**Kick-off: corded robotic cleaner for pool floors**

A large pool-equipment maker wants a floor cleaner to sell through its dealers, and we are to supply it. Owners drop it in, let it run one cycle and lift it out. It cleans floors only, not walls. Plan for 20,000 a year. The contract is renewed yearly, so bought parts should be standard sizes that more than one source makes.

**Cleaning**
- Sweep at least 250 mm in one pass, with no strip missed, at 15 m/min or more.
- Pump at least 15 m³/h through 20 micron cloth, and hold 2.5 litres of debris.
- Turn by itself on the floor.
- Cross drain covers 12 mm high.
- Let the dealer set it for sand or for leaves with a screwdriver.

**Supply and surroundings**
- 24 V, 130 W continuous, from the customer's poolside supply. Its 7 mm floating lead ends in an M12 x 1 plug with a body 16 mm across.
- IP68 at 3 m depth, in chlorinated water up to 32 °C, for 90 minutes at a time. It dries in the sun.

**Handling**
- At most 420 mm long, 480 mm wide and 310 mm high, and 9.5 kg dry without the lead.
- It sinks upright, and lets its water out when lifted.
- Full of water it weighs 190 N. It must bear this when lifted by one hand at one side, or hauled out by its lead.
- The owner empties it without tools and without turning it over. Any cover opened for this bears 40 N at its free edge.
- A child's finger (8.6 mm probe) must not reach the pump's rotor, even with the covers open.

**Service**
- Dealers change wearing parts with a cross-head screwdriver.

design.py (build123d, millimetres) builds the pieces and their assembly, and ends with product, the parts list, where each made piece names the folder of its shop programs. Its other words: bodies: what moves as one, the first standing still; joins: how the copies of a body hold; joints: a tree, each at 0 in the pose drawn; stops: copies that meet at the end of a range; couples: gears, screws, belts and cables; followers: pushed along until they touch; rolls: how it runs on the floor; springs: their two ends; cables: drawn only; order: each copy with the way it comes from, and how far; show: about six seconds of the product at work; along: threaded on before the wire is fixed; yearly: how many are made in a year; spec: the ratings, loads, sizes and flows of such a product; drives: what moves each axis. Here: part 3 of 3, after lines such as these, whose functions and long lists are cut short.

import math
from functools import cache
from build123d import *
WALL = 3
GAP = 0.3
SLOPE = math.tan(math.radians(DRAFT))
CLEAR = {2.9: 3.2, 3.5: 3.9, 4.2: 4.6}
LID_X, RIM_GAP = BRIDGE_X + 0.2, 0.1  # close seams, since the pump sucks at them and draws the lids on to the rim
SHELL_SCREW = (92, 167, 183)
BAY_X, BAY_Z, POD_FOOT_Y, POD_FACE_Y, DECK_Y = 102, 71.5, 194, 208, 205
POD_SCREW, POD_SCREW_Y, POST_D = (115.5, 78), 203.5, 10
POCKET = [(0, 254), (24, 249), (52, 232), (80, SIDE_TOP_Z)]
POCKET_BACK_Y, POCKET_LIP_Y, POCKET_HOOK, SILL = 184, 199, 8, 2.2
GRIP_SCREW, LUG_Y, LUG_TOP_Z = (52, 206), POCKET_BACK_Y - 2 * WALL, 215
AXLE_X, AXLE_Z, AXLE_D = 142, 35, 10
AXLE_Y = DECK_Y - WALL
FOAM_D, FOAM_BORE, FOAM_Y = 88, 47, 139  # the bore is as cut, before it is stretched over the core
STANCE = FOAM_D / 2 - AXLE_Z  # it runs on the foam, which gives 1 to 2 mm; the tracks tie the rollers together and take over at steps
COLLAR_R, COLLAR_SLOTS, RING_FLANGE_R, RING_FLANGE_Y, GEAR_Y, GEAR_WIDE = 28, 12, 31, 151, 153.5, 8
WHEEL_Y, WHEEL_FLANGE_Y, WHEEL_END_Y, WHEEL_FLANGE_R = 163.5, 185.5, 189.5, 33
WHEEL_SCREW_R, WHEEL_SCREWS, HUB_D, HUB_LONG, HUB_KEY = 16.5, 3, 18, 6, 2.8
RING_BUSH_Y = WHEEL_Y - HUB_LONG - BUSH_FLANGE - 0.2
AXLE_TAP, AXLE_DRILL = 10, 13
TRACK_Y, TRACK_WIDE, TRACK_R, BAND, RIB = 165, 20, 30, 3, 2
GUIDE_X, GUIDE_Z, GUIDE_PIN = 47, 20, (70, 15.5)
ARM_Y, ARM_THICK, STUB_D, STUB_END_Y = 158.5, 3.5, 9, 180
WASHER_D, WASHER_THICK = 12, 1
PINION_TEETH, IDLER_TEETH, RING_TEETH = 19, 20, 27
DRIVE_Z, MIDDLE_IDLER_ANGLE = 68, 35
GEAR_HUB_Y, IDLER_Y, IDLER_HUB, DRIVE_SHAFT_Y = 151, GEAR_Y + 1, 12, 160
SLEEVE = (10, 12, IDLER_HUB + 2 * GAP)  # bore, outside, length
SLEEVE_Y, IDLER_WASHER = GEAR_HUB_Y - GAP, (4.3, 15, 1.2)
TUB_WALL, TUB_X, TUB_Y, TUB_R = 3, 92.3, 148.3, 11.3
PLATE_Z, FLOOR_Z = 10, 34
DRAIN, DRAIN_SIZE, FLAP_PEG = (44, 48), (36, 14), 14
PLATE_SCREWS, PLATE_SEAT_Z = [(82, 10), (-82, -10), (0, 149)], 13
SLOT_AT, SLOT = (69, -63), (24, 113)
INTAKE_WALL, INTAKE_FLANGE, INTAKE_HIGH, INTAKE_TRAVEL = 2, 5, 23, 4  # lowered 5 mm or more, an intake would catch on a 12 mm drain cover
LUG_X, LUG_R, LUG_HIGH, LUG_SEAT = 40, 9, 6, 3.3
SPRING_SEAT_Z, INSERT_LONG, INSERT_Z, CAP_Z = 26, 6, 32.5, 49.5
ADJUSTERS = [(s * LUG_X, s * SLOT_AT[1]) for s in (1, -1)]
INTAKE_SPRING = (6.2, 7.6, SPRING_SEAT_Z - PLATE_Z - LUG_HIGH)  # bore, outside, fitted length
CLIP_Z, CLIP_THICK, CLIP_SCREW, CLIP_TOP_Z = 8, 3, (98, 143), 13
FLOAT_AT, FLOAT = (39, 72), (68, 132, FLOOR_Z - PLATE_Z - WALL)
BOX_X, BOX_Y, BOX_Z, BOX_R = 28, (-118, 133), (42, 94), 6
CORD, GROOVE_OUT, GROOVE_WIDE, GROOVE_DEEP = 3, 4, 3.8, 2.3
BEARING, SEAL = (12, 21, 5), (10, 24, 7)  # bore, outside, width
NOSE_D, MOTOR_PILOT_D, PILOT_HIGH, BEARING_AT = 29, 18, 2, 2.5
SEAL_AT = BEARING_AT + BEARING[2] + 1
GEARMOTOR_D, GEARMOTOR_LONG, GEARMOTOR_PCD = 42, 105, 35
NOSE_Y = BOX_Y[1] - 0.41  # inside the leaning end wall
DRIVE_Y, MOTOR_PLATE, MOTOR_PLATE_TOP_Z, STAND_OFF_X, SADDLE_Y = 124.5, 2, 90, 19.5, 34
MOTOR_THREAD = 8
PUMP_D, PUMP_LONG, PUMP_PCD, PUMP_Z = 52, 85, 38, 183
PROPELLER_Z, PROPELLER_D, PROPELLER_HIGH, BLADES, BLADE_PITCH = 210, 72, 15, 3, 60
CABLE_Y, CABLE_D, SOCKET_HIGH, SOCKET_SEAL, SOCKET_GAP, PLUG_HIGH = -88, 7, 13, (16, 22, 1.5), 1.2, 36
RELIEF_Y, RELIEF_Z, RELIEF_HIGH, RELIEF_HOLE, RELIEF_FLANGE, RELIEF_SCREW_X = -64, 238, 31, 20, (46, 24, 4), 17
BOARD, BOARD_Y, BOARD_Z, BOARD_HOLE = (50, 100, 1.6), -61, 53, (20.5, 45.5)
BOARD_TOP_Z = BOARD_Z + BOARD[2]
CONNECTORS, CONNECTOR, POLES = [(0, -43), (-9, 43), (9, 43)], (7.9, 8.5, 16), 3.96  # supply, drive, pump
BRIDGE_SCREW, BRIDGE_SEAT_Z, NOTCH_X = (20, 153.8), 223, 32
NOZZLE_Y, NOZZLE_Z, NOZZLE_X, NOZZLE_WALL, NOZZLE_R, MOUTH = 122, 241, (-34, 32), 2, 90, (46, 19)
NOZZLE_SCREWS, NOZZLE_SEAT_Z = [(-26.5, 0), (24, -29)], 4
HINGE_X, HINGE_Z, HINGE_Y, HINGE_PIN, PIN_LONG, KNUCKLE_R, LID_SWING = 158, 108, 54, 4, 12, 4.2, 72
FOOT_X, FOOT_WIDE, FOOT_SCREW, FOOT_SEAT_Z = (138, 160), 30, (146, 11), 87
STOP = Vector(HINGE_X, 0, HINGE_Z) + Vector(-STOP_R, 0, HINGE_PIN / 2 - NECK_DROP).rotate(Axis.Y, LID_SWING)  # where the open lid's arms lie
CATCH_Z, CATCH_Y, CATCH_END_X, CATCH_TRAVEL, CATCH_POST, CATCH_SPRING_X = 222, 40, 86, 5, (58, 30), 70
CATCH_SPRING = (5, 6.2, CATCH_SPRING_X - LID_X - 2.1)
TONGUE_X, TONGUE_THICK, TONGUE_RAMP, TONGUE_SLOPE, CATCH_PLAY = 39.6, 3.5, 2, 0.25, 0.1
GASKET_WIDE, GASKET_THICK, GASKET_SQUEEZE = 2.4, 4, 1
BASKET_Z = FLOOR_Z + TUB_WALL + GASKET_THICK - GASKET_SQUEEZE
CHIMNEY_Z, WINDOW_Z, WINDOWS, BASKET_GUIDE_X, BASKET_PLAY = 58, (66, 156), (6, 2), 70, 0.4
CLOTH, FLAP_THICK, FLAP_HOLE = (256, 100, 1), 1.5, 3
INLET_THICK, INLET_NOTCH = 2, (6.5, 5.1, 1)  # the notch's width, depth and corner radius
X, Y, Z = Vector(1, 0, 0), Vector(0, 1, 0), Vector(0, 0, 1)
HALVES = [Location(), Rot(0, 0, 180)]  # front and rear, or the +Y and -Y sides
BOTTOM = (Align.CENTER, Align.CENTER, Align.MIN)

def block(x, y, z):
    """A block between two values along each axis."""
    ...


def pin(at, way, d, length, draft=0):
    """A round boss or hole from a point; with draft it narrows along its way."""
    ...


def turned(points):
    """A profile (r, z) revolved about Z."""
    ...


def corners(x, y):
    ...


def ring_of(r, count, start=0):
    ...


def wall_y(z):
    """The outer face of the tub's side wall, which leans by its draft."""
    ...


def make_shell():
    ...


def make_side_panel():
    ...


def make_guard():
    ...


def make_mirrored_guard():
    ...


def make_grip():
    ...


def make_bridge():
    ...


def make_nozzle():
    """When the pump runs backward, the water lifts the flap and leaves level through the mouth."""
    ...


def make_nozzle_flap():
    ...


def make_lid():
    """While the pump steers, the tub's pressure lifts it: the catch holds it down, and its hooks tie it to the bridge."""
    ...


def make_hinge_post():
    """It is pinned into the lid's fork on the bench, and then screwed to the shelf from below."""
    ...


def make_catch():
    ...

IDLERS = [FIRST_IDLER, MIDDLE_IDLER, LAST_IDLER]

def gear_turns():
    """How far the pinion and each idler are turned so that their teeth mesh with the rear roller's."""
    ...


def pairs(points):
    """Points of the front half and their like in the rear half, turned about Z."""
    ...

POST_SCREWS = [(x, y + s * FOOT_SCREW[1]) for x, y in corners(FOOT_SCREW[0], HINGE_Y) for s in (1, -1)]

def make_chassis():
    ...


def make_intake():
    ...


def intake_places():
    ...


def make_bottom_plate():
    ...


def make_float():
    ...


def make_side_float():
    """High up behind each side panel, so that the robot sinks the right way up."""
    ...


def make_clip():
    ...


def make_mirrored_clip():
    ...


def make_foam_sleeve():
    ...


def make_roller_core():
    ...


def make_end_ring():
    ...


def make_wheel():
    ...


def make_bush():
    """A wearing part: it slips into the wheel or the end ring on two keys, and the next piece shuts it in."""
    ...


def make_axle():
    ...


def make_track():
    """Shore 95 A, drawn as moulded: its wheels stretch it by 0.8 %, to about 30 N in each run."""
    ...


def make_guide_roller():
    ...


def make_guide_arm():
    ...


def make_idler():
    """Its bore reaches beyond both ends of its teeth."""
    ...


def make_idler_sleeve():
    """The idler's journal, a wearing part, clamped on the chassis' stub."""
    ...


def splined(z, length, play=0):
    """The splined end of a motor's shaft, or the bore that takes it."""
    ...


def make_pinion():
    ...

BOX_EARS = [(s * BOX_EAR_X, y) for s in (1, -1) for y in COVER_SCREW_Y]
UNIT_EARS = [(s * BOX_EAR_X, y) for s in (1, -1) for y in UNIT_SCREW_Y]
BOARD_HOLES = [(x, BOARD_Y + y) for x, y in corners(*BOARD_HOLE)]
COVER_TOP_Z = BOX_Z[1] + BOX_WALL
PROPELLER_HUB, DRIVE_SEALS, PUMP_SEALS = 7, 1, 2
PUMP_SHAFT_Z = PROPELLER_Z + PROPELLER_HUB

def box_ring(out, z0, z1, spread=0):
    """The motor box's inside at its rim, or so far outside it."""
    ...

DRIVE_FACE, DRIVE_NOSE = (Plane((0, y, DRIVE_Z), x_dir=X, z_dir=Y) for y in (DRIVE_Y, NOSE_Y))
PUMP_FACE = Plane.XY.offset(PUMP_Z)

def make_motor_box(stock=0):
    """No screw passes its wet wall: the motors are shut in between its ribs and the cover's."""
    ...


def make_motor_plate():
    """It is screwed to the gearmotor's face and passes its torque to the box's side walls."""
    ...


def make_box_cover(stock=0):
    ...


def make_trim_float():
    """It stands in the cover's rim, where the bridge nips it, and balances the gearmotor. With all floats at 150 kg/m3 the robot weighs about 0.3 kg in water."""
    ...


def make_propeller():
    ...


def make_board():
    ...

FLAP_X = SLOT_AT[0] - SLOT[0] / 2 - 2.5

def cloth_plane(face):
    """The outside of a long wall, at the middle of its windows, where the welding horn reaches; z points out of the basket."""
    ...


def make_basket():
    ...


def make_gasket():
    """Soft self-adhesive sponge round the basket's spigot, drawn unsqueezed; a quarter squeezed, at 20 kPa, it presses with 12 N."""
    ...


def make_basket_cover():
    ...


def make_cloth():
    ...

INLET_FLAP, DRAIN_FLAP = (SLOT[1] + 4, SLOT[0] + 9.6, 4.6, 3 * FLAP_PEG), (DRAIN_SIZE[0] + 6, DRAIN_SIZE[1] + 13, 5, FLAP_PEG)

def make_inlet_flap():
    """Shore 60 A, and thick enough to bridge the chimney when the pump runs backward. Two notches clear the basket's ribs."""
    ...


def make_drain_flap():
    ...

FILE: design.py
# ---------------------------------------------------------------- bought parts, to their catalogue sizes

def pan_screw(d, length, head, high, point):
    with BuildPart() as p:
        add(turned([(0, -length), (d / 2 - point[0], -length), (d / 2, point[1] - length), (d / 2, 0), (head / 2, 0), (head / 2, 0.55 * high),
                    (0.32 * head, high), (0, high)]))
        with BuildSketch(Plane.XY.offset(high)):
            Rectangle(0.55 * head, 0.13 * head)
            Rectangle(0.13 * head, 0.55 * head)
        extrude(amount=-0.55 * high, mode=Mode.SUBTRACT)
    return p.part


def make_tapping_screw(d, length):
    head, high = {2.9: (5.5, 2.4), 3.5: (6.6, 2.9), 4.2: (8, 3.5)}[d]
    return pan_screw(d, length, head, high, (0.4 * d, 0.8 * d))


def make_machine_screw(d, length):
    head, high = {3: (5.6, 2.4), 4: (8, 3.1)}[d]
    return pan_screw(d, length, head, high, (0.11 * d, 0.12 * d))


def make_ring(bore, outside, long, start=0):
    """Washers, bearing rings, inserts and springs."""
    with BuildPart() as p:
        with BuildSketch(Plane.XY.offset(start)):
            Circle(outside / 2)
            Circle(bore / 2, mode=Mode.SUBTRACT)
        extrude(amount=long)
    return p.part


def make_lip_seal():
    r, bore, wide = SEAL[1] / 2 + 0.15, SEAL[0] / 2, SEAL[2]  # its rubber case is 0.3 over size
    with BuildPart() as p:
        add(turned([(bore + 0.8, 0), (r, 0), (r, wide), (r - 2, wide), (r - 2, 2), (bore + 2.2, 2), (bore + 2, 6), (bore + 0.6, 6), (bore, 4.6), (bore, 4)]))
    return p.part


def make_box_seal():
    """The cord as it lies squeezed in its groove."""
    top = BOX_Z[1]
    with BuildPart() as p:
        add(box_ring(GROOVE_OUT + CORD / 2 + 0.2, top - GROOVE_DEEP, top + 0.4))
        add(box_ring(GROOVE_OUT - CORD / 2 - 0.2, top - GROOVE_DEEP, top + 0.4), mode=Mode.SUBTRACT)
        fillet([e for f in p.faces().filter_by(Plane.XY) for e in f.edges()], 1.2)
    return p.part


def hexagon(flats, high, bore=0):
    with BuildPart() as p:
        with BuildSketch():
            RegularPolygon(flats / 2, 6, major_radius=False)
            if bore:
                Circle(bore / 2, mode=Mode.SUBTRACT)
        extrude(amount=high)
    return p.part


def make_bend_relief():
    """A tapered sleeve with an anchor flange, moulded on the floating cable and its strain cord."""
    long, wide, thick = RELIEF_FLANGE
    r = RELIEF_HOLE / 2 - 0.1
    with BuildPart() as p:
        with BuildSketch():
            SlotOverall(long, wide)
            with GridLocations(2 * RELIEF_SCREW_X, 0, 2, 1):
                Circle(CLEAR[3.5] / 2, mode=Mode.SUBTRACT)
        extrude(amount=thick)
        add(turned([(0, -8), (r - 1, -8), (r, -6), (r, 8), (8, 12), (5, RELIEF_HIGH), (0, RELIEF_HIGH)]))
        add(pin((0, 0, -8), Z, CABLE_D, RELIEF_HIGH + 8), mode=Mode.SUBTRACT)
    return p.part


def make_socket():
    """A panel socket with M16 x 1.5 below its flange, M12 x 1 above it, and two solder cups."""
    with BuildPart() as p:
        add([pin((0, 0, -8), Z, 16, 8 + SOCKET_GAP), Pos(0, 0, SOCKET_GAP) * hexagon(22, 3), pin((0, 0, 2), Z, 12, SOCKET_HIGH - 2)])
        add([pin((s * POLES / 2, 0, -8), Z, 2.4, 4) for s in (1, -1)], mode=Mode.SUBTRACT)
    return p.part


def make_plug():
    """The floating cable's moulded plug; it passes the bridge's hole, so that the cable comes off whole."""
    with BuildPart() as p:
        add(turned([(0, 0), (6, 0), (6, -8), (8, -8), (8, 4), (7, 5), (7.4, 20), (4.6, PLUG_HIGH), (CABLE_D / 2, PLUG_HIGH), (CABLE_D / 2, PLUG_HIGH - 6), (0, PLUG_HIGH - 6)]))
    return p.part


def make_stop_nut():
    with BuildPart() as p:
        add([hexagon(7, 3.2, 4), turned([(2, 3.2), (3.3, 3.2), (3.3, 4.4), (2.8, 5), (2, 5)])])
    return p.part


def make_connector():
    """A keyed two-pole header with its plug and latch."""
    with BuildPart() as p:
        Box(*CONNECTOR, align=BOTTOM)
        with Locations((0, CONNECTOR[1] / 2, 4)):
            Box(4, 2.4, 10, align=BOTTOM)
        with Locations((-POLES / 2, 0, -3.7), (POLES / 2, 0, -3.7)):
            Box(1.14, 1.14, 3.7, align=BOTTOM)
        add([pin((s * POLES / 2, 0, CONNECTOR[2]), -Z, 2.4, 4) for s in (1, -1)], mode=Mode.SUBTRACT)
    return p.part


def make_dowel():
    with BuildPart() as p:
        Cylinder(HINGE_PIN / 2, PIN_LONG)
        chamfer(p.edges().filter_by(GeomType.CIRCLE), 0.4)
    return p.part


def motor_case(profile, pcd, screw, d, long):
    """A motor's case from its front face at z = 0 back to its two terminals."""
    bore, r = BEARING[0] / 2 + 0.05, MOTOR_PILOT_D / 2
    with BuildPart() as p:
        add(turned([(bore, PILOT_HIGH - 0.5), (r - 1.6, PILOT_HIGH - 0.5), (r - 1.6, PILOT_HIGH), (r - 0.3, PILOT_HIGH), (r, PILOT_HIGH - 0.3), (r, 0), *profile,
                    (0, profile[-1][1]), (0, -20), (bore, -20)]))
        add([pin((*at, 0), -Z, screw, MOTOR_THREAD) for at in ring_of(pcd / 2, 4, 45)], mode=Mode.SUBTRACT)
        add([block((s * d / 4 - 0.4, s * d / 4 + 0.4), (-2.4, 2.4), (2 - long, -long - 5)) for s in (1, -1)])
    return p.part

def make_gearmotor_case():
    r, long = GEARMOTOR_D / 2, GEARMOTOR_LONG
    return motor_case([(r - 1.3, 0), (r, -1.3), (r, -40), (r - 1.5, -40), (r - 1.5, -42), (r - 0.3, -42), (r - 0.3, 1 - long), (r - 1.3, -long)],
                      GEARMOTOR_PCD, 3, GEARMOTOR_D, long)


def make_pump_motor_case():
    r, long = PUMP_D / 2, PUMP_LONG
    return motor_case([(r - 1, 0), (r, -1), (r, -9), (r - 0.5, -9), (r - 0.5, 12 - long), (r, 12 - long), (r, 1 - long), (r - 1, -long)], PUMP_PCD, 4, PUMP_D, long)


def make_motor_shaft(bearing, shoulder, end):
    """A motor's stepped output: the bearing's seat, the thinner track of the lip seals, a polished cone that opens them,
    and splines from the shoulder on, with an M4 hole in their end."""
    seat, track, past = BEARING[0] / 2, SEAL[0] / 2, bearing + BEARING[2]
    with BuildPart() as p:
        add([turned([(0, -19.95), (seat, -19.95), (seat, past - GAP), (track, past + 0.7), (track, shoulder - 2.5), (track - 0.8, shoulder), (0, shoulder)]),
             splined(shoulder, end - shoulder)])
        add(pin((0, 0, end), -Z, 4, 11), mode=Mode.SUBTRACT)
    return p.part


# ---------------------------------------------------------------- places

def facing(at, way, turn=0):
    """A place whose z points that way."""
    way = Vector(way)
    return Plane(at, x_dir=X if abs(way.X) < 0.5 else Y, z_dir=way).location * Rot(0, 0, turn)


def outward(x, y, z, turn=0):
    """A place on an axis along Y, with z pointing away from the middle."""
    return facing((x, y, z), Y * math.copysign(1, y), turn)


STAND = Pos(0, 0, STANCE)
ENDS = corners(AXLE_X, 1)  # front +Y, front -Y, rear +Y, rear -Y
PINION_TURN, *IDLER_TURNS = gear_turns()
DRIVE = DRIVE_FACE.location
PUMP = PUMP_FACE.location


def arm_place(sx, sy):
    """The guide arm's peg points outward along X and a little down."""
    way = Vector(sx * (GUIDE_PIN[0] - GUIDE_X), 0, GUIDE_PIN[1] - GUIDE_Z)
    return Plane((sx * GUIDE_X, sy * ARM_Y, GUIDE_Z), x_dir=way, z_dir=Y * sy).location


def drain_place():
    z = DRAIN[1] + DRAIN_SIZE[1] / 2 + 5
    return Plane((DRAIN[0], wall_y(z), z), x_dir=-X, z_dir=(0, 1, -SLOPE)).location


if __name__ == "__main__":
    screw = {size: make_tapping_screw(*size) for size in [(2.9, 9.5), (3.5, 13), (4.2, 16), (4.2, 19), (4.2, 25), (4.2, 32), (4.2, 50)]}
    m3x8, m4x10, m4x35 = make_machine_screw(3, 8), make_machine_screw(4, 10), make_machine_screw(4, 35)
    wide_washer, idler_washer = make_ring(4.3, WASHER_D, WASHER_THICK), make_ring(*IDLER_WASHER)
    small_washer, flap_clip = make_ring(3.2, 9, 0.8), make_ring(FLAP_HOLE - 0.3, 8, 0.6)
    inner_ring, outer_ring, lip_seal = make_ring(BEARING[0], 14.9, BEARING[2]), make_ring(15, *BEARING[1:]), make_lip_seal()
    insert, lock_nut, stop_nut, dowel = make_ring(4, 5, INSERT_LONG, -INSERT_LONG), hexagon(22, 5, 16), make_stop_nut(), make_dowel()
    intake_spring, catch_spring = make_ring(*INTAKE_SPRING), make_ring(*CATCH_SPRING)
    inlet_flap, drain_flap, connector = make_inlet_flap(), make_drain_flap(), make_connector()
    drive_shaft = make_motor_shaft(NOSE_Y + BEARING_AT - DRIVE_Y, GEAR_HUB_Y - DRIVE_Y, DRIVE_SHAFT_Y - DRIVE_Y)
    pump_shaft = make_motor_shaft(BEARING_AT, PROPELLER_Z - PUMP_Z, PUMP_SHAFT_Z - PUMP_Z)
    noses = [DRIVE_NOSE.location, PUMP]
    wheels = [outward(x, s * WHEEL_Y, AXLE_Z) for x, s in ENDS]
    shaft_ends = [outward(0, DRIVE_SHAFT_Y, DRIVE_Z), Pos(0, 0, PUMP_SHAFT_Z)]
    sleeves = [outward(x, SLEEVE_Y, z) for x, z in IDLERS]
    guide_ends = [outward(x, y, GUIDE_Z) for x, y in corners(GUIDE_X, STUB_END_Y)]
    catch_posts = [half * facing((CATCH_POST[0], s * CATCH_POST[1], CATCH_Z - WALL - CATCH_PLAY), -Z) for half in HALVES for s in (1, -1)]
    inlets = [half * Pos(FLAP_X, SLOT_AT[1], CHIMNEY_Z) * Rot(0, 0, 90) for half in HALVES]
    drains = [half * drain_place() for half in HALVES]
    nozzles = [half * Pos(0, NOZZLE_Y, NOZZLE_Z) for half in HALVES]
    pegs = [place * Pos(k * sizes[-1], 0, thick) for places, sizes, thick in ((inlets, INLET_FLAP, INLET_THICK), (drains, DRAIN_FLAP, FLAP_THICK))
            for place in places for k in (-1, 0, 1)]
    over = Pos(0, 0, WASHER_THICK)

    assembly = Compound(children=[
        STAND * make_chassis(),  # Chassis-1
        STAND * make_shell(),  # Shell-1
        STAND * make_bridge(),  # Bridge-1
        *[STAND * place * make_nozzle() for place in nozzles],  # Nozzle
        *[STAND * place * make_nozzle_flap() for place in nozzles],  # Nozzle flap
        *[STAND * place * Pos(*at, NOZZLE_SEAT_Z) * screw[2.9, 9.5] for place in nozzles for at in NOZZLE_SCREWS],  # Nozzle screw
        *[STAND * half * make_side_panel() for half in HALVES],  # Side panel
        *[STAND * half * make_grip() for half in HALVES],  # Grip pocket
        *[STAND * half * make_guard() for half in HALVES],  # Corner guard
        *[STAND * half * make_mirrored_guard() for half in HALVES],  # Mirrored corner guard
        *[STAND * half * make_lid() for half in HALVES],  # Lid
        *[STAND * half * make_catch() for half in HALVES],  # Catch
        *[STAND * half * facing((LID_X + 2.1, 0, CATCH_Z + 3.1), X) * catch_spring for half in HALVES],  # Catch spring
        *[STAND * place * small_washer for place in catch_posts],  # Catch washer
        *[STAND * place * Pos(0, 0, 0.8) * screw[2.9, 9.5] for place in catch_posts],  # Catch screw
        *[STAND * Pos(0, s * HINGE_Y) * half * make_hinge_post() for half in HALVES for s in (1, -1)],  # Hinge post
        *[STAND * facing((*at, FOOT_SEAT_Z), -Z) * screw[3.5, 13] for at in POST_SCREWS],  # Post screw
        *[STAND * outward(x, y, HINGE_Z) * dowel for x, y in corners(HINGE_X, HINGE_Y)],  # Hinge pin
        *[STAND * outward(x, y, STOP.Z) * dowel for x, y in corners(STOP.X, HINGE_Y)],  # Stop pin
        STAND * make_bottom_plate(),  # Bottom plate-1
        *[STAND * Pos(x, y, PLATE_Z + WALL) * make_float() for x, y in pairs([FLOAT_AT])],  # Float
        *[STAND * half * make_side_float() for half in HALVES],  # Side float
        *[STAND * place * make_intake() for place in intake_places()],  # Intake
        *[STAND * Pos(*at, PLATE_Z + LUG_HIGH) * intake_spring for at in ADJUSTERS],  # Intake spring
        *[STAND * Pos(*at, INSERT_Z) * insert for at in ADJUSTERS],  # Insert
        *[STAND * facing((*at, PLATE_Z + LUG_SEAT), -Z) * m4x35 for at in ADJUSTERS],  # Adjusting screw
        *[STAND * Pos(*at, INSERT_Z + INTAKE_TRAVEL) * stop_nut for at in ADJUSTERS],  # Stop nut
        *[STAND * half * make_clip() for half in HALVES],  # Corner clip
        *[STAND * half * make_mirrored_clip() for half in HALVES],  # Mirrored corner clip
        *[STAND * outward(x, 1, AXLE_Z) * Pos(0, 0, -1) * make_foam_sleeve() for x in (AXLE_X, -AXLE_X)],  # Foam sleeve
        *[STAND * outward(x, 1, AXLE_Z) * Pos(0, 0, -1) * make_roller_core() for x in (AXLE_X, -AXLE_X)],  # Roller core
        *[STAND * outward(x, 1, AXLE_Z) * Pos(0, 0, -1) * make_axle() for x in (AXLE_X, -AXLE_X)],  # Axle
        *[STAND * outward(x, s * FOAM_Y, AXLE_Z) * make_end_ring() for x, s in ENDS],  # End ring
        *[STAND * place * make_wheel() for place in wheels],  # Track wheel
        *[STAND * outward(x, s * y, AXLE_Z) * make_bush() for y in (WHEEL_END_Y, RING_BUSH_Y) for x, s in ENDS],  # Bush
        *[STAND * outward(0, s * (TRACK_Y + TRACK_WIDE / 2), AXLE_Z) * make_track() for s in (1, -1)],  # Track
        *[STAND * arm_place(*s) * make_guide_arm() for s in corners(1, 1)],  # Guide arm
        *[STAND * outward(x, y, GUIDE_Z) * make_guide_roller() for x, y in corners(GUIDE_X, TRACK_Y)],  # Guide roller
        STAND * outward(0, GEAR_HUB_Y, DRIVE_Z, PINION_TURN) * make_pinion(),  # Pinion-1
        *[STAND * outward(x, GEAR_HUB_Y, z, turn) * make_idler() for (x, z), turn in zip(IDLERS, IDLER_TURNS)],  # Idler
        *[STAND * place * make_idler_sleeve() for place in sleeves],  # Idler sleeve
        STAND * make_motor_box(),  # Motor box-1
        STAND * make_box_cover(),  # Box cover-1
        STAND * make_box_seal(),  # Box seal-1
        STAND * make_trim_float(),  # Trim float-1
        STAND * DRIVE * make_gearmotor_case(),  # Gearmotor-1
        STAND * DRIVE * make_motor_plate(),  # Motor plate-1
        STAND * DRIVE * Rot(0, 0, PINION_TURN) * drive_shaft,  # Gearmotor shaft-1
        STAND * PUMP * make_pump_motor_case(),  # Pump motor-1
        STAND * PUMP * pump_shaft,  # Pump motor shaft-1
        *[STAND * place * Pos(0, 0, BEARING_AT) * outer_ring for place in noses],  # Bearing outer ring
        *[STAND * place * Pos(0, 0, BEARING_AT) * inner_ring for place in noses],  # Bearing inner ring
        *[STAND * place * Pos(0, 0, SEAL_AT + k * SEAL[2]) * lip_seal for place, seals in zip(noses, (DRIVE_SEALS, PUMP_SEALS)) for k in range(seals)],  # Lip seal
        STAND * Pos(0, 0, PROPELLER_Z) * make_propeller(),  # Propeller-1
        STAND * Pos(0, BOARD_Y, BOARD_Z) * make_board(),  # Control board-1
        *[STAND * Pos(x, BOARD_Y + y, BOARD_TOP_Z) * connector for x, y in CONNECTORS],  # Connector
        STAND * Pos(0, CABLE_Y, COVER_TOP_Z) * make_socket(),  # Supply socket-1
        STAND * Pos(0, CABLE_Y, COVER_TOP_Z) * make_ring(*SOCKET_SEAL),  # Socket seal-1
        STAND * Pos(0, CABLE_Y, COVER_TOP_Z + SOCKET_HIGH) * make_plug(),  # Supply plug-1
        STAND * Pos(0, RELIEF_Y, RELIEF_Z) * make_bend_relief(),  # Bend relief-1
        *[STAND * Pos(s * RELIEF_SCREW_X, RELIEF_Y, RELIEF_Z + RELIEF_FLANGE[2]) * screw[3.5, 13] for s in (1, -1)],  # Relief screw
        STAND * facing((0, CABLE_Y, BOX_Z[1]), -Z) * lock_nut,  # Lock nut-1
        *[STAND * half * make_basket() for half in HALVES],  # Filter basket
        *[STAND * half * make_basket_cover() for half in HALVES],  # Filter cover
        *[STAND * half * cloth_plane(face).location * make_cloth() for half in HALVES for face in (0, 1)],  # Filter cloth
        *[STAND * half * Pos(*SLOT_AT, BASKET_Z - GASKET_THICK) * make_gasket() for half in HALVES],  # Inlet gasket
        *[STAND * place * inlet_flap for place in inlets],  # Inlet flap
        *[STAND * place * drain_flap for place in drains],  # Drain flap
        *[STAND * place * flap_clip for place in pegs],  # Flap clip
        *[STAND * DRIVE * Pos(*at, MOTOR_PLATE) * m3x8 for at in ring_of(GEARMOTOR_PCD / 2, 4, 45)],  # Gearmotor screw
        *[STAND * place * wide_washer for place in shaft_ends + guide_ends],  # Wide washer
        *[STAND * place * over * m4x10 for place in shaft_ends],  # Shaft screw
        *[STAND * place * Pos(0, 0, SLEEVE[2]) * idler_washer for place in sleeves],  # Idler washer
        *[STAND * place * Pos(0, 0, SLEEVE[2] + IDLER_WASHER[2]) * screw[4.2, 16] for place in sleeves],  # Idler screw
        *[STAND * place * over * screw[4.2, 32] for place in guide_ends],  # Guide screw
        *[STAND * Pos(*at, BOARD_TOP_Z) * screw[2.9, 9.5] for at in BOARD_HOLES],  # Board screw
        *[STAND * Pos(*at, COVER_TOP_Z) * screw[3.5, 13] for at in BOX_EARS],  # Cover screw
        *[STAND * Pos(*at, COVER_TOP_Z) * screw[4.2, 19] for at in UNIT_EARS],  # Unit screw
        *[STAND * place * Pos(*at, WALL) * screw[3.5, 13] for place in wheels for at in ring_of(WHEEL_SCREW_R, WHEEL_SCREWS)],  # Wheel screw
        *[STAND * outward(x, s * DECK_Y, AXLE_Z) * m4x10 for x, s in ENDS],  # Axle screw
        *[STAND * outward(x, y, POD_SCREW[1]) * screw[4.2, 50] for x, y in corners(POD_SCREW[0], POD_SCREW_Y)],  # Pod screw
        *[STAND * outward(x, y, GRIP_SCREW[1]) * screw[4.2, 25] for x, y in corners(GRIP_SCREW[0], POCKET_BACK_Y)],  # Side screw
        *[STAND * facing((*at, SHELL_SCREW[2] - TUB_WALL), -Z) * screw[4.2, 19] for at in corners(*SHELL_SCREW[:2])],  # Shell screw
        *[STAND * Pos(*at, BRIDGE_SEAT_Z + WALL) * screw[3.5, 13] for at in corners(*BRIDGE_SCREW)],  # Bridge screw
        *[STAND * facing((*at, PLATE_SEAT_Z), -Z) * screw[3.5, 13] for at in PLATE_SCREWS],  # Plate screw
        *[STAND * facing((*at, CLIP_Z + 2.6), -Z) * screw[2.9, 9.5] for at in corners(*CLIP_SCREW)],  # Clip screw
    ])


# ---------------------------------------------------------------- the product

WHITE, GREY, DARK, BLUE = "#dcdde1 plastic", "#9a9b9d plastic", "#3a3a3c plastic", "#2a8fb8 plastic"
POM, STAINLESS = "acetal (POM)", "stainless steel 316"
GEARMOTOR = "DC gear motor 24 V 30 W, 42 mm, 36:1, 110 rpm, 2 N m"
PUMP_MOTOR = "brushed permanent-magnet DC motor 24 V 75 W, 52 mm, 2800 rpm, 0.25 N m, reversible"
UP, DOWN = [0, 0, 1], [0, 0, -1]


def made(name, material, finish, **more):
    return name, {"folder": name.lower().replace(" ", "_"), "material": material, "finish": finish, **more}


def bought(name, what, **more):
    return name, {"bought": what, **more}


def a4(name, what):
    return bought(name, what, material=STAINLESS)


def tapped(d, pitch, spots, z0, z1):
    return [{"male": False, "d": d, "pitch": pitch, "from": [*at, z0], "to": [*at, z1]} for at in spots]


def copies(name, *numbers):
    """Copies by their numbers; one number n stands for all from 1 to n."""
    return [f"{name}-{k}" for k in (numbers if len(numbers) > 1 else range(1, numbers[0] + 1))]


def put(what, way=None, travel=30, **more):
    step = {"put": [what] if isinstance(what, str) else what, **more}
    return {**step, "from": list(way), "travel": travel} if way else step


def stood(at):
    return [at[0], at[1], at[2] + STANCE]


def hinge(name, at, axis=(0, 1, 0), on="frame", **more):
    return {"name": name, "type": "hinge", "on": on, "moves": name, "at": stood(at), "axis": list(axis), **more}


def slide(name, at, axis, travel, on="frame", **more):
    return {"name": name, "type": "slide", "on": on, "moves": name, "at": stood(at), "axis": list(axis), "range": [0, travel], **more}


FRONT_REAR = [("front", 1, 1), ("rear", 2, -1)]  # name, copy, sign of x
SIDES = [(1, 1), (2, -1)]  # copy, sign of y
ADJUSTER_TURN = round(360 * INTAKE_TRAVEL / 0.7)
DRAIN_CLIPS = copies("Flap clip", *range(7, 13))
GUIDES = list(enumerate(corners(GUIDE_X, TRACK_Y), 1))

pieces = dict([
    made("Chassis", "PP-GF30", DARK), made("Shell", "ASA", WHITE), made("Bridge", "ASA", BLUE), made("Side panel", "ASA", WHITE),
    made("Nozzle", "ASA", BLUE), made("Nozzle flap", "rubber EPDM", "black rubber"), made("Hinge post", "PP-GF30", DARK),
    made("Idler sleeve", STAINLESS, STAINLESS), made("Motor plate", "galvanised steel DX51D", "zinc steel"),
    made("Grip pocket", "ASA", BLUE), made("Corner guard", "PP", GREY), made("Mirrored corner guard", "PP", GREY),
    made("Lid", "PC", "#4f9fc8 plastic"),  # it is clear, tinted blue
    *(made(name, "foam", "white plastic") for name in ("Float", "Side float", "Trim float")),
    made("Catch", POM, WHITE), made("Bottom plate", "ABS", WHITE), made("Intake", "ABS", WHITE), made("Corner clip", POM, WHITE), made("Mirrored corner clip", POM, WHITE),
    made("Foam sleeve", "foam", "#5c5c5e plastic"), made("Roller core", "PVC", DARK),
    made("Axle", STAINLESS, STAINLESS, threads=tapped(4, 0.7, [(0, 0)], AXLE_Y, AXLE_Y - AXLE_TAP) + tapped(4, 0.7, [(0, 0)], -AXLE_Y, AXLE_TAP - AXLE_Y)),
    made("End ring", POM, DARK), made("Track wheel", POM, GREY), made("Bush", POM, WHITE), made("Track", "TPU", "#8e8f91 plastic"),
    made("Guide arm", POM, WHITE), made("Guide roller", POM, "#b9babd plastic"), made("Pinion", POM, WHITE), made("Idler", POM, "#c0788f plastic"),
    made("Motor box", "PP-GF30", DARK), made("Box cover", "PP-GF30", DARK), made("Propeller", "PP-GF30", DARK),
    made("Control board", "FR4", "green"), made("Filter basket", "ABS", WHITE), made("Filter cover", "PP", WHITE), made("Filter cloth", "fabric", "white"),
    made("Inlet flap", "rubber EPDM", "black rubber"), made("Drain flap", "rubber EPDM", "black rubber"), made("Inlet gasket", "foam", "black rubber"),
    made("Catch spring", "stainless steel 304", "stainless steel 304"), made("Intake spring", "stainless steel 304", "stainless steel 304"),
    bought("Gearmotor", GEARMOTOR, finish="zinc steel", grams=780, threads=tapped(3, 0.5, ring_of(GEARMOTOR_PCD / 2, 4, 45), 0, -MOTOR_THREAD)),
    bought("Gearmotor shaft", GEARMOTOR, finish=STAINLESS, grams=41,
           threads=tapped(4, 0.7, [(0, 0)], DRIVE_SHAFT_Y - DRIVE_Y, DRIVE_SHAFT_Y - DRIVE_Y - 11)),
    bought("Pump motor", PUMP_MOTOR, finish="zinc steel", grams=900, threads=tapped(4, 0.7, ring_of(PUMP_PCD / 2, 4, 45), 0, -MOTOR_THREAD)),
    bought("Pump motor shaft", PUMP_MOTOR, finish=STAINLESS, grams=37, threads=tapped(4, 0.7, [(0, 0)], PUMP_SHAFT_Z - PUMP_Z, PUMP_SHAFT_Z - PUMP_Z - 11)),
    bought("Bearing outer ring", "BEARING 6801"), bought("Bearing inner ring", "BEARING 6801"),
    bought("Lip seal", "rotary shaft seal 10x24x7 NBR with stainless garter spring", finish="black rubber", material="rubber NBR", grams=3),
    bought("Box seal", "O-ring 194x3 EPDM", finish="black rubber", material="rubber EPDM", grams=5),
    bought("Socket seal", "flat gland seal M16, 16x22x1.5 EPDM", finish="black rubber", material="rubber EPDM", grams=0.3),
    bought("Connector", "JST VH 2-pole keyed header and plug, 10 A", finish=WHITE, material="PA6", grams=1.4),
    bought("Supply socket", "panel socket M12 T-coded 63 V 12 A, IP68, with M16x1.5 thread", finish=STAINLESS, material=STAINLESS, grams=18,
           threads=[{"male": True, "d": 16, "pitch": 1.5, "from": [0, 0, 0], "to": [0, 0, -8]},
                    {"male": True, "d": 12, "pitch": 1, "from": [0, 0, SOCKET_HIGH], "to": [0, 0, SOCKET_GAP + 3]}]),
    bought("Supply plug", "moulded cable plug M12 T-coded 63 V 12 A, IP68, on the floating 24 V supply lead", finish=GREY, material="TPU", grams=14,
           threads=tapped(12, 1, [(0, 0)], 0, -8)),
    bought("Bend relief", "bend relief with anchor flange for 300 N, moulded on the floating 24 V supply lead", finish=GREY, material="TPU", grams=12),
    bought("Lock nut", "gland lock nut M16x1.5", finish=GREY, material="PA6", grams=2, threads=tapped(16, 1.5, [(0, 0)], 0, 5)),
    bought("Flap clip", "push-on toothed ring for a 3 mm peg, 8 outside, 0.25 thick, A4", finish=STAINLESS, material=STAINLESS, grams=0.1, flexible=True),
    bought("Wide washer", "washer ISO 7093 4.3x12x1 A4", finish=STAINLESS, material=STAINLESS, grams=0.8),
    bought("Idler washer", "mudguard washer 4.3x15x1.2 A4", finish=STAINLESS, material=STAINLESS, grams=1.6),
    bought("Catch washer", "washer ISO 7093 3.2x9x0.8 A4", finish=STAINLESS, material=STAINLESS, grams=0.35),
    *(bought(name, "knurled pin for plastics 4x12 A4", finish=STAINLESS, material=STAINLESS, grams=1.2) for name in ("Hinge pin", "Stop pin")),
    a4("Insert", "INSERT M4x6"), a4("Stop nut", "ISO10511 M4"), a4("Adjusting screw", "ISO7045 M4x35"),
    a4("Gearmotor screw", "ISO7045 M3x8"),  # these and the next come with a locking patch
    *(a4(name, "ISO7045 M4x10") for name in ("Shaft screw", "Axle screw")),
    *(a4(name, "TAPPING 2.9x9.5") for name in ("Catch screw", "Board screw", "Clip screw", "Nozzle screw")),
    *(a4(name, "TAPPING 3.5x13") for name in ("Cover screw", "Wheel screw", "Bridge screw", "Plate screw", "Post screw", "Relief screw")),
    *(a4(name, "TAPPING 4.2x19") for name in ("Unit screw", "Shell screw")),
    a4("Idler screw", "TAPPING 4.2x16"), a4("Side screw", "TAPPING 4.2x25"), a4("Guide screw", "TAPPING 4.2x32"), a4("Pod screw", "TAPPING 4.2x50"),
])

bodies = {
    "frame": ["Chassis-1"],
    "drive": ["Gearmotor shaft-1", "Bearing inner ring-1", "Pinion-1", "Wide washer-1", "Shaft screw-1"],
    "pump": ["Pump motor shaft-1", "Bearing inner ring-2", "Propeller-1", "Wide washer-2", "Shaft screw-2"],
    **{f"idler {k}": [f"Idler-{k}"] for k in (1, 2, 3)},
    **{f"guide {k}": [f"Guide roller-{k}"] for k, _ in GUIDES},
}
joints = [hinge("drive", (0, GEAR_Y, DRIVE_Z)), hinge("pump", (0, 0, PROPELLER_Z), UP),
          *(hinge(f"idler {k}", (x, GEAR_Y, z)) for k, (x, z) in enumerate(IDLERS, 1)),
          *(hinge(f"guide {k}", (x, y, GUIDE_Z)) for k, (x, y) in GUIDES)]
joins = [["Bearing outer ring-1", "Motor box-1", "press"], ["Bearing outer ring-2", "Box cover-1", "press"],
         ["Bearing inner ring-1", "Gearmotor shaft-1", "press"], ["Bearing inner ring-2", "Pump motor shaft-1", "press"],  # a light push fit
         ["Pump motor-1", "Box cover-1", "press"],
         ["Lip seal-1", "Motor box-1", "press"], ["Lip seal-2", "Box cover-1", "press"], ["Lip seal-3", "Box cover-1", "press"],
         *([f"{name}-{k}", f"Hinge post-{k}", "press"] for name in ("Hinge pin", "Stop pin") for k in (1, 2, 3, 4)),
         *([name, "Chassis-1", "clamp"] for name in DRAIN_CLIPS),
         *([name, "Control board-1", "solder"] for name in copies("Connector", 3))]
stops, springs, followers = [], [], []
for name, k, s in FRONT_REAR:
    ends, clips = (2 * k - 1, 2 * k), copies("Flap clip", *range(3 * k - 2, 3 * k + 1))
    bodies[f"{name} roller"] = [f"Foam sleeve-{k}", f"Roller core-{k}", *copies("End ring", *ends), *copies("Track wheel", *ends),
                                *copies("Bush", *ends, *(n + 4 for n in ends)), *copies("Wheel screw", *range(6 * k - 5, 6 * k + 1))]
    bodies[f"{name} lid"] = [f"Lid-{k}", f"Catch spring-{k}"]
    bodies[f"{name} catch"] = [f"Catch-{k}", *copies("Catch washer", *ends), *copies("Catch screw", *ends)]
    bodies[f"{name} intake"] = [f"Intake-{k}"]
    bodies[f"{name} adjuster"] = [f"Adjusting screw-{k}", f"Stop nut-{k}"]
    bodies[f"{name} filter"] = [f"Filter basket-{k}", f"Filter cover-{k}", f"Inlet gasket-{k}", f"Inlet flap-{k}", *clips, *copies("Filter cloth", *ends)]
    adjuster = ADJUSTERS[k - 1]
    joints += [
        hinge(f"{name} roller", (s * AXLE_X, 0, AXLE_Z)),
        hinge(f"{name} lid", (s * HINGE_X, 0, HINGE_Z), (0, s, 0), range=[0, LID_SWING], after={f"{name} catch": CATCH_TRAVEL}, holds_by="hand"),
        slide(f"{name} catch", (s * CATCH_POST[0], 0, CATCH_Z), (s, 0, 0), CATCH_TRAVEL, on=f"{name} lid"),
        slide(f"{name} filter", (s * SLOT_AT[0], 0, BASKET_Z), UP, 200, comes_out=True, holds_by="hand",
              after={f"{name} catch": CATCH_TRAVEL, f"{name} lid": LID_SWING}),
        {"name": f"{name} adjuster", "type": "screw", "on": "frame", "moves": f"{name} adjuster", "at": stood((*adjuster, PLATE_Z)), "axis": DOWN,
         "pitch": 0.7, "range": [0, ADJUSTER_TURN]},
        slide(f"{name} intake", (s * SLOT_AT[0], s * SLOT_AT[1], PLATE_Z), DOWN, INTAKE_TRAVEL),
    ]
    followers.append({"joint": f"{name} intake", "between": [f"Intake-{k}", f"Adjusting screw-{k}"], "toward": 1})
    stops += [{"joint": f"{name} lid", "at": 0, "between": [f"Lid-{k}", "Chassis-1"]}, {"joint": f"{name} lid", "at": LID_SWING, "between": [f"Lid-{k}", f"Stop pin-{2 * k}"]},
              {"joint": f"{name} adjuster", "at": ADJUSTER_TURN, "between": [f"Stop nut-{k}", f"Insert-{k}"]},
              *({"joint": f"{name} catch", "at": at, "between": [f"Catch-{k}", f"Lid-{k}"]} for at in (0, CATCH_TRAVEL))]
    springs += [{"copy": f"Catch spring-{k}", "from": [f"{name} lid", stood((s * CATCH_SPRING_X, 0, CATCH_Z + 3.1))],
                 "to": [f"{name} catch", stood((s * (LID_X + 2.1), 0, CATCH_Z + 3.1))]},
                {"copy": f"Intake spring-{k}", "from": ["frame", stood((*adjuster, SPRING_SEAT_Z))], "to": [f"{name} intake", stood((*adjuster, PLATE_Z + LUG_HIGH))]}]
    joins += [[f"Foam sleeve-{k}", f"Roller core-{k}", "press"],
              [f"Insert-{k}", "Bottom plate-1", "press"],  # it is knurled and melted in
              [f"Filter cover-{k}", f"Filter basket-{k}", "snap"], [f"Inlet gasket-{k}", f"Filter basket-{k}", "glue"],
              *([clip, f"Filter basket-{k}", "clamp"] for clip in clips),
              [f"Corner guard-{k}", f"Side panel-{k}", "snap"], [f"Mirrored corner guard-{k}", f"Side panel-{k}", "snap"]]
    for n in ends:
        joins += [[f"End ring-{n}", f"Roller core-{k}", "press"],  # a push fit: the ring runs on its own bushes, and the core's ribs take the torque
                  [f"Filter cloth-{n}", f"Filter basket-{k}", "weld"]]

couples = [
    {"follows": "idler 1", "drive": "drive", "ratio": -PINION_TEETH / IDLER_TEETH, "between": ["Idler-1", "Pinion-1"]},
    *({"follows": f"idler {k + 1}", "drive": f"idler {k}", "ratio": -1, "between": [f"Idler-{k + 1}", f"Idler-{k}"]} for k in (1, 2)),
    {"follows": "rear roller", "drive": "idler 3", "ratio": -IDLER_TEETH / RING_TEETH, "between": ["End ring-3", "Idler-3"]},
    {"follows": "front roller", "drive": "rear roller", "between": ["Track wheel-1", "Track wheel-3"], "belt": "Track-1"},
    {"follows": "front roller", "drive": "rear roller", "between": ["Track wheel-2", "Track wheel-4"], "belt": "Track-2"},
    *({"follows": f"guide {k}", "drive": "rear roller", "between": [f"Guide roller-{k}", f"Track wheel-{4 - k % 2}"], "belt": f"Track-{2 - k % 2}"} for k, _ in GUIDES),
]

PLUS, MINUS = [0, 1, 0], [0, -1, 0]
# Each motor's shaft is drawn into its bearing by its M4 hole, against a tubular anvil that stands on the inner ring in the open nose.
# The lip seals follow from outside, greased, over a fitting sleeve that covers the splines.
order = [
    {"group": "box cover", "steps": [
        put("Box cover-1"), put(["Bearing outer ring-2", "Bearing inner ring-2"], UP, 50), put(["Pump motor-1", "Pump motor shaft-1"], DOWN, 140),
        put("Lip seal-2", UP, 50), put("Lip seal-3", UP, 50), put("Socket seal-1", UP), put("Supply socket-1", UP), put("Lock nut-1", DOWN)]},
    {"group": "gearmotor", "steps": [put(["Gearmotor-1", "Gearmotor shaft-1"]), put("Motor plate-1", PLUS, 50), put(copies("Gearmotor screw", 4), PLUS)]},
    {"group": "motor unit", "steps": [
        put("Motor box-1"), put(["Bearing outer ring-1", "Bearing inner ring-1"], PLUS), put("@gearmotor", path=[[0, -29, 0], [0, 0, 70]]), put("Lip seal-1", PLUS),
        put("Control board-1", UP, 60), put(copies("Connector", 3), UP, 60), put(copies("Board screw", 4), UP, 60),
        put("Box seal-1", UP), put("@box cover", UP), put(copies("Cover screw", len(BOX_EARS)), UP)]},
    put("Chassis-1"), put("@motor unit", path=[[0, -16, 0], [0, 0, 220]]), put(copies("Unit screw", 4), UP),
    put("Propeller-1", UP, 60), put("Wide washer-2", UP), put("Shaft screw-2", UP), put("Trim float-1", UP, 170),
    *(step for k, s in SIDES for step in (put(f"Drain flap-{k}", [0, s, 0]), put(DRAIN_CLIPS[3 * k - 3:3 * k], [0, s, 0]))),
    put("Shell-1", UP, 220), put(copies("Shell screw", 4), DOWN),
]
for name, k, s in FRONT_REAR:
    ends = (2 * k - 1, 2 * k)
    order += [
        {"group": f"{name} filter", "steps": [put(f"Filter basket-{k}"), *(put(f"Filter cloth-{n}", [s * way, 0, 0]) for n, way in zip(ends, (-1, 1))),
                                              put(f"Inlet gasket-{k}", DOWN), put(f"Inlet flap-{k}", path=[[0, 0, 6], [s * 5, 0, 140]]),
                                              put(copies("Flap clip", *range(3 * k - 2, 3 * k + 1)), UP, 130), put(f"Filter cover-{k}", UP)]},
        put(f"@{name} filter", UP, 240),
        {"group": f"{name} lid", "steps": [put(f"Lid-{k}"), put(copies("Hinge post", *ends), [s, 0, -1], 60),
                                           *(put([f"Hinge pin-{n}", f"Stop pin-{n}"], way) for n, way in zip(ends, (PLUS, MINUS))),
                                           put(f"Catch spring-{k}", UP), put(f"Catch-{k}", UP), put(copies("Catch washer", *ends), DOWN),
                                           put(copies("Catch screw", *ends), DOWN)]},
        put(f"@{name} lid", path=[[-s * 8, 0, 19], [0, 0, 160]]), put(copies("Post screw", *range(4 * k - 3, 4 * k + 1)), DOWN)]

# Both lids stand open on their stops while the bridge goes in. The supply lead's plug goes through its hole, and is screwed home through an open lid
order += [{"group": "bridge", "steps": [put("Bridge-1"), put(copies("Nozzle flap", 2), UP), put(copies("Nozzle", 2), UP), put(copies("Nozzle screw", 4), UP)]},
          put("@bridge", UP, 80), put(copies("Bridge screw", 4), UP),
          put("Supply plug-1", path=[[0, 0, 30], [0, RELIEF_Y - CABLE_Y, 0], [0, 0, 140]]), put("Bend relief-1", UP), put(copies("Relief screw", 2), UP),
          put(copies("Idler sleeve", 3), PLUS, 70), put("Idler-3", PLUS, 70), put("Idler-2", PLUS, 70), put("Idler-1", PLUS, 70), put("Pinion-1", PLUS, 70),
          put(["Wide washer-1", *copies("Idler washer", 3)], PLUS), put(["Shaft screw-1", *copies("Idler screw", 3)], PLUS)]
# From here on the robot lies on its back, and each roller, complete with its axle, rests in the chassis' cradles
for name, k, s in FRONT_REAR:
    steps = [put(f"Roller core-{k}"), put(f"Foam sleeve-{k}", PLUS, 290)]
    for n, way in ((2 * k - 1, PLUS), (2 * k, MINUS)):
        steps += [put(f"End ring-{n}", way), put(f"Bush-{n + 4}", way), put(f"Track wheel-{n}", way),
                  put(copies("Wheel screw", *range(3 * n - 2, 3 * n + 1)), way, 50), put(f"Bush-{n}", way)]
    order += [{"group": f"{name} roller", "steps": [*steps, put(f"Axle-{k}", PLUS, 420)]}, put(f"@{name} roller", path=[[s * 7, 0, -1], [s * 40, 0, -90]])]
for k, s in SIDES:
    way, ends = [0, s, 0], (k, k + 2)
    order += [put(copies("Guide arm", *ends), way, 60), put(copies("Guide roller", *ends), way, 50),
              put(copies("Wide washer", *(2 + n for n in ends)), way), put(copies("Guide screw", *ends), way, 50),
              put(f"Track-{k}", in_place="wound")]  # it is run on over a wheel's flange as the roller is turned
for k, s in SIDES:
    way, ends = [0, s, 0], (k, k + 2)
    order += [put(f"Side float-{k}", way, 70), put(f"Side panel-{k}", way, 60), put(copies("Axle screw", *ends) + copies("Pod screw", *ends), way, 60),
              put(f"Grip pocket-{k}", way, 50), put(copies("Side screw", *ends), way, 50), put([f"Corner guard-{k}", f"Mirrored corner guard-{k}"], way)]
order += [
    {"group": "bottom plate", "steps": [put("Bottom plate-1"), put(copies("Insert", 2), UP), put(copies("Float", 2), UP), put(copies("Intake spring", 2), DOWN),
                                        put(copies("Intake", 2), DOWN), put(copies("Adjusting screw", 2), DOWN, 40), put(copies("Stop nut", 2), UP)]},
    put("@bottom plate", DOWN, 50), put(copies("Plate screw", 3), DOWN),
    put(copies("Corner clip", 2) + copies("Mirrored corner clip", 2), DOWN), put(copies("Clip screw", 4), DOWN)]


# Electrics
# One rail of 24 V, 5.5 A comes from the poolside supply, whose button switches it off, over the floating two-core cable (1.5 mm2)
# and its sealed plug to connector 1, a 7.5 A fuse and the board. The board makes 3.3 V, 30 mA for its processor and gyroscope.
# Drive motor: H-bridge DRV8870 with a 100 milliohm shunt (1.6 A; its limit of 2.4 A keeps the gears under 3 N m), connector 2, two 0.75 mm2 leads.
# A wall shows in its current and reverses it; a jam both ways stops it.
# Pump motor: MOSFET with a 20 milliohm shunt (3.8 A, cut at 4.5) and a reversing relay that switches at rest, connector 3, two 1 mm2 leads.
# The processor adds up both currents and slows the pump to hold them to 5.3 A together.
# A blocked propeller or dry running shows in its current and stops both motors, and so does a thermistor on the board at 70 C.
def lead(d, colour, *points):
    return {"d": d, "finish": f"{colour} rubber", "through": [["frame", stood(at), list(way)] for at, way in points]}


def pole(k, s):
    x, y = CONNECTORS[k]
    return x + s * POLES / 2, BOARD_Y + y, BOARD_TOP_Z + CONNECTOR[2] - 3


# Under its anchor the supply lead lies in a loop of 170 mm, so that no pull reaches the plug and the bridge lifts off
cables = [lead(CABLE_D - 0.2, "grey", ((0, RELIEF_Y, RELIEF_Z + RELIEF_HIGH), DOWN), ((0, RELIEF_Y, RELIEF_Z - 10), DOWN), ((6, RELIEF_Y, 198), DOWN),
               ((12, -101, 161), MINUS), ((8, -138, 198), UP), ((3, -113, 223), PLUS), ((0, CABLE_Y, 198), DOWN),
               ((0, CABLE_Y, COVER_TOP_Z + SOCKET_HIGH + PLUG_HIGH + 2), DOWN), ((0, CABLE_Y, COVER_TOP_Z + SOCKET_HIGH + PLUG_HIGH - 5), DOWN))]
for s, colour in ((-1, "red"), (1, "black")):
    cup = (s * POLES / 2, CABLE_Y, COVER_TOP_Z - 5)
    drive_tag = (s * GEARMOTOR_D / 4, DRIVE_Y - GEARMOTOR_LONG - 5, DRIVE_Z)
    pump_tag = (s * PUMP_D / 4, 0, PUMP_Z - PUMP_LONG - 5)
    # The leads to the box's cover lie in loops, so that it lifts far enough to unplug them
    cables += [lead(2.2, colour, (cup, DOWN), ((s * 3, -74, 75), PLUS), ((s * 13, -54, 75), (s, 0, 0)), ((s * 23, -74, 79), MINUS),
                    ((s * 13, -104, 84), (-s, 0, 0)), (pole(0, s), DOWN)),
               lead(1.8, colour, (pole(1, s), UP), ((pole(1, s)[0], -9, 79), PLUS), (drive_tag, PLUS)),
               lead(2, colour, (pole(2, s), UP), ((12 + 3 * s, -30, 81 + 2 * s), MINUS), ((1, -44 - 3 * s, 81 + 2 * s), (-1, 0, 0)),
                    ((-6 - 9 * s, -30, 83 + 2 * s), PLUS), ((s * 13, -9, 82 + s), PLUS), (pump_tag, UP))]

product = {
    "name": "Robotic pool-floor cleaner",
    "yearly": 20000,
    "pieces": pieces,
    "bodies": bodies,
    "joins": joins,
    "joints": joints,
    "stops": stops,
    "couples": couples,
    "followers": followers,
    "springs": springs,
    # Each roller bears on the floor over the foam's whole length
    "rolls": {"along": [1, 0, 0], "wheels": [["front roller", "Foam sleeve-1"], ["rear roller", "Foam sleeve-2"]], "driven_by": "rear roller"},
    "drives": [{"joint": "drive", "by": ["Gearmotor-1", "Gearmotor shaft-1"], "rated": 2, "peak": 3, "speed": 660, "brake": False},
               {"joint": "pump", "by": ["Pump motor-1", "Pump motor shaft-1"], "rated": 0.25, "peak": 0.3, "speed": 16800, "brake": False}],
    "cables": cables,
    "order": order,
    "show": [{"move": {"drive": 540, "pump": 2880}, "seconds": 1.6, "steady": True}, {"move": {"pump": 1440}, "seconds": 0.8, "steady": True},
             {"move": {"drive": 0, "pump": 4320}, "seconds": 1.6, "steady": True},
             {"move": {"front catch": CATCH_TRAVEL}, "seconds": 0.4}, {"move": {"front lid": LID_SWING}, "seconds": 0.9}, {"move": {"front filter": 150}, "seconds": 0.9}],
    "spec": {"size": [None, 430, 278], "grams": 8250, "volts": 24, "watts": 130, "ip": 68,
             "loads": [{"joint": "front lid", "newtons": 40},  # more than this tips the robot
                       {"on": "Grip pocket-1", "newtons": 190, "way": UP, "at": stood((0, POCKET_LIP_Y - 5, POCKET[0][1] + POCKET_HOOK))},  # lifted full of water
                       {"on": "Bend relief-1", "newtons": 190, "way": UP}]},  # or hauled out by its cable
}
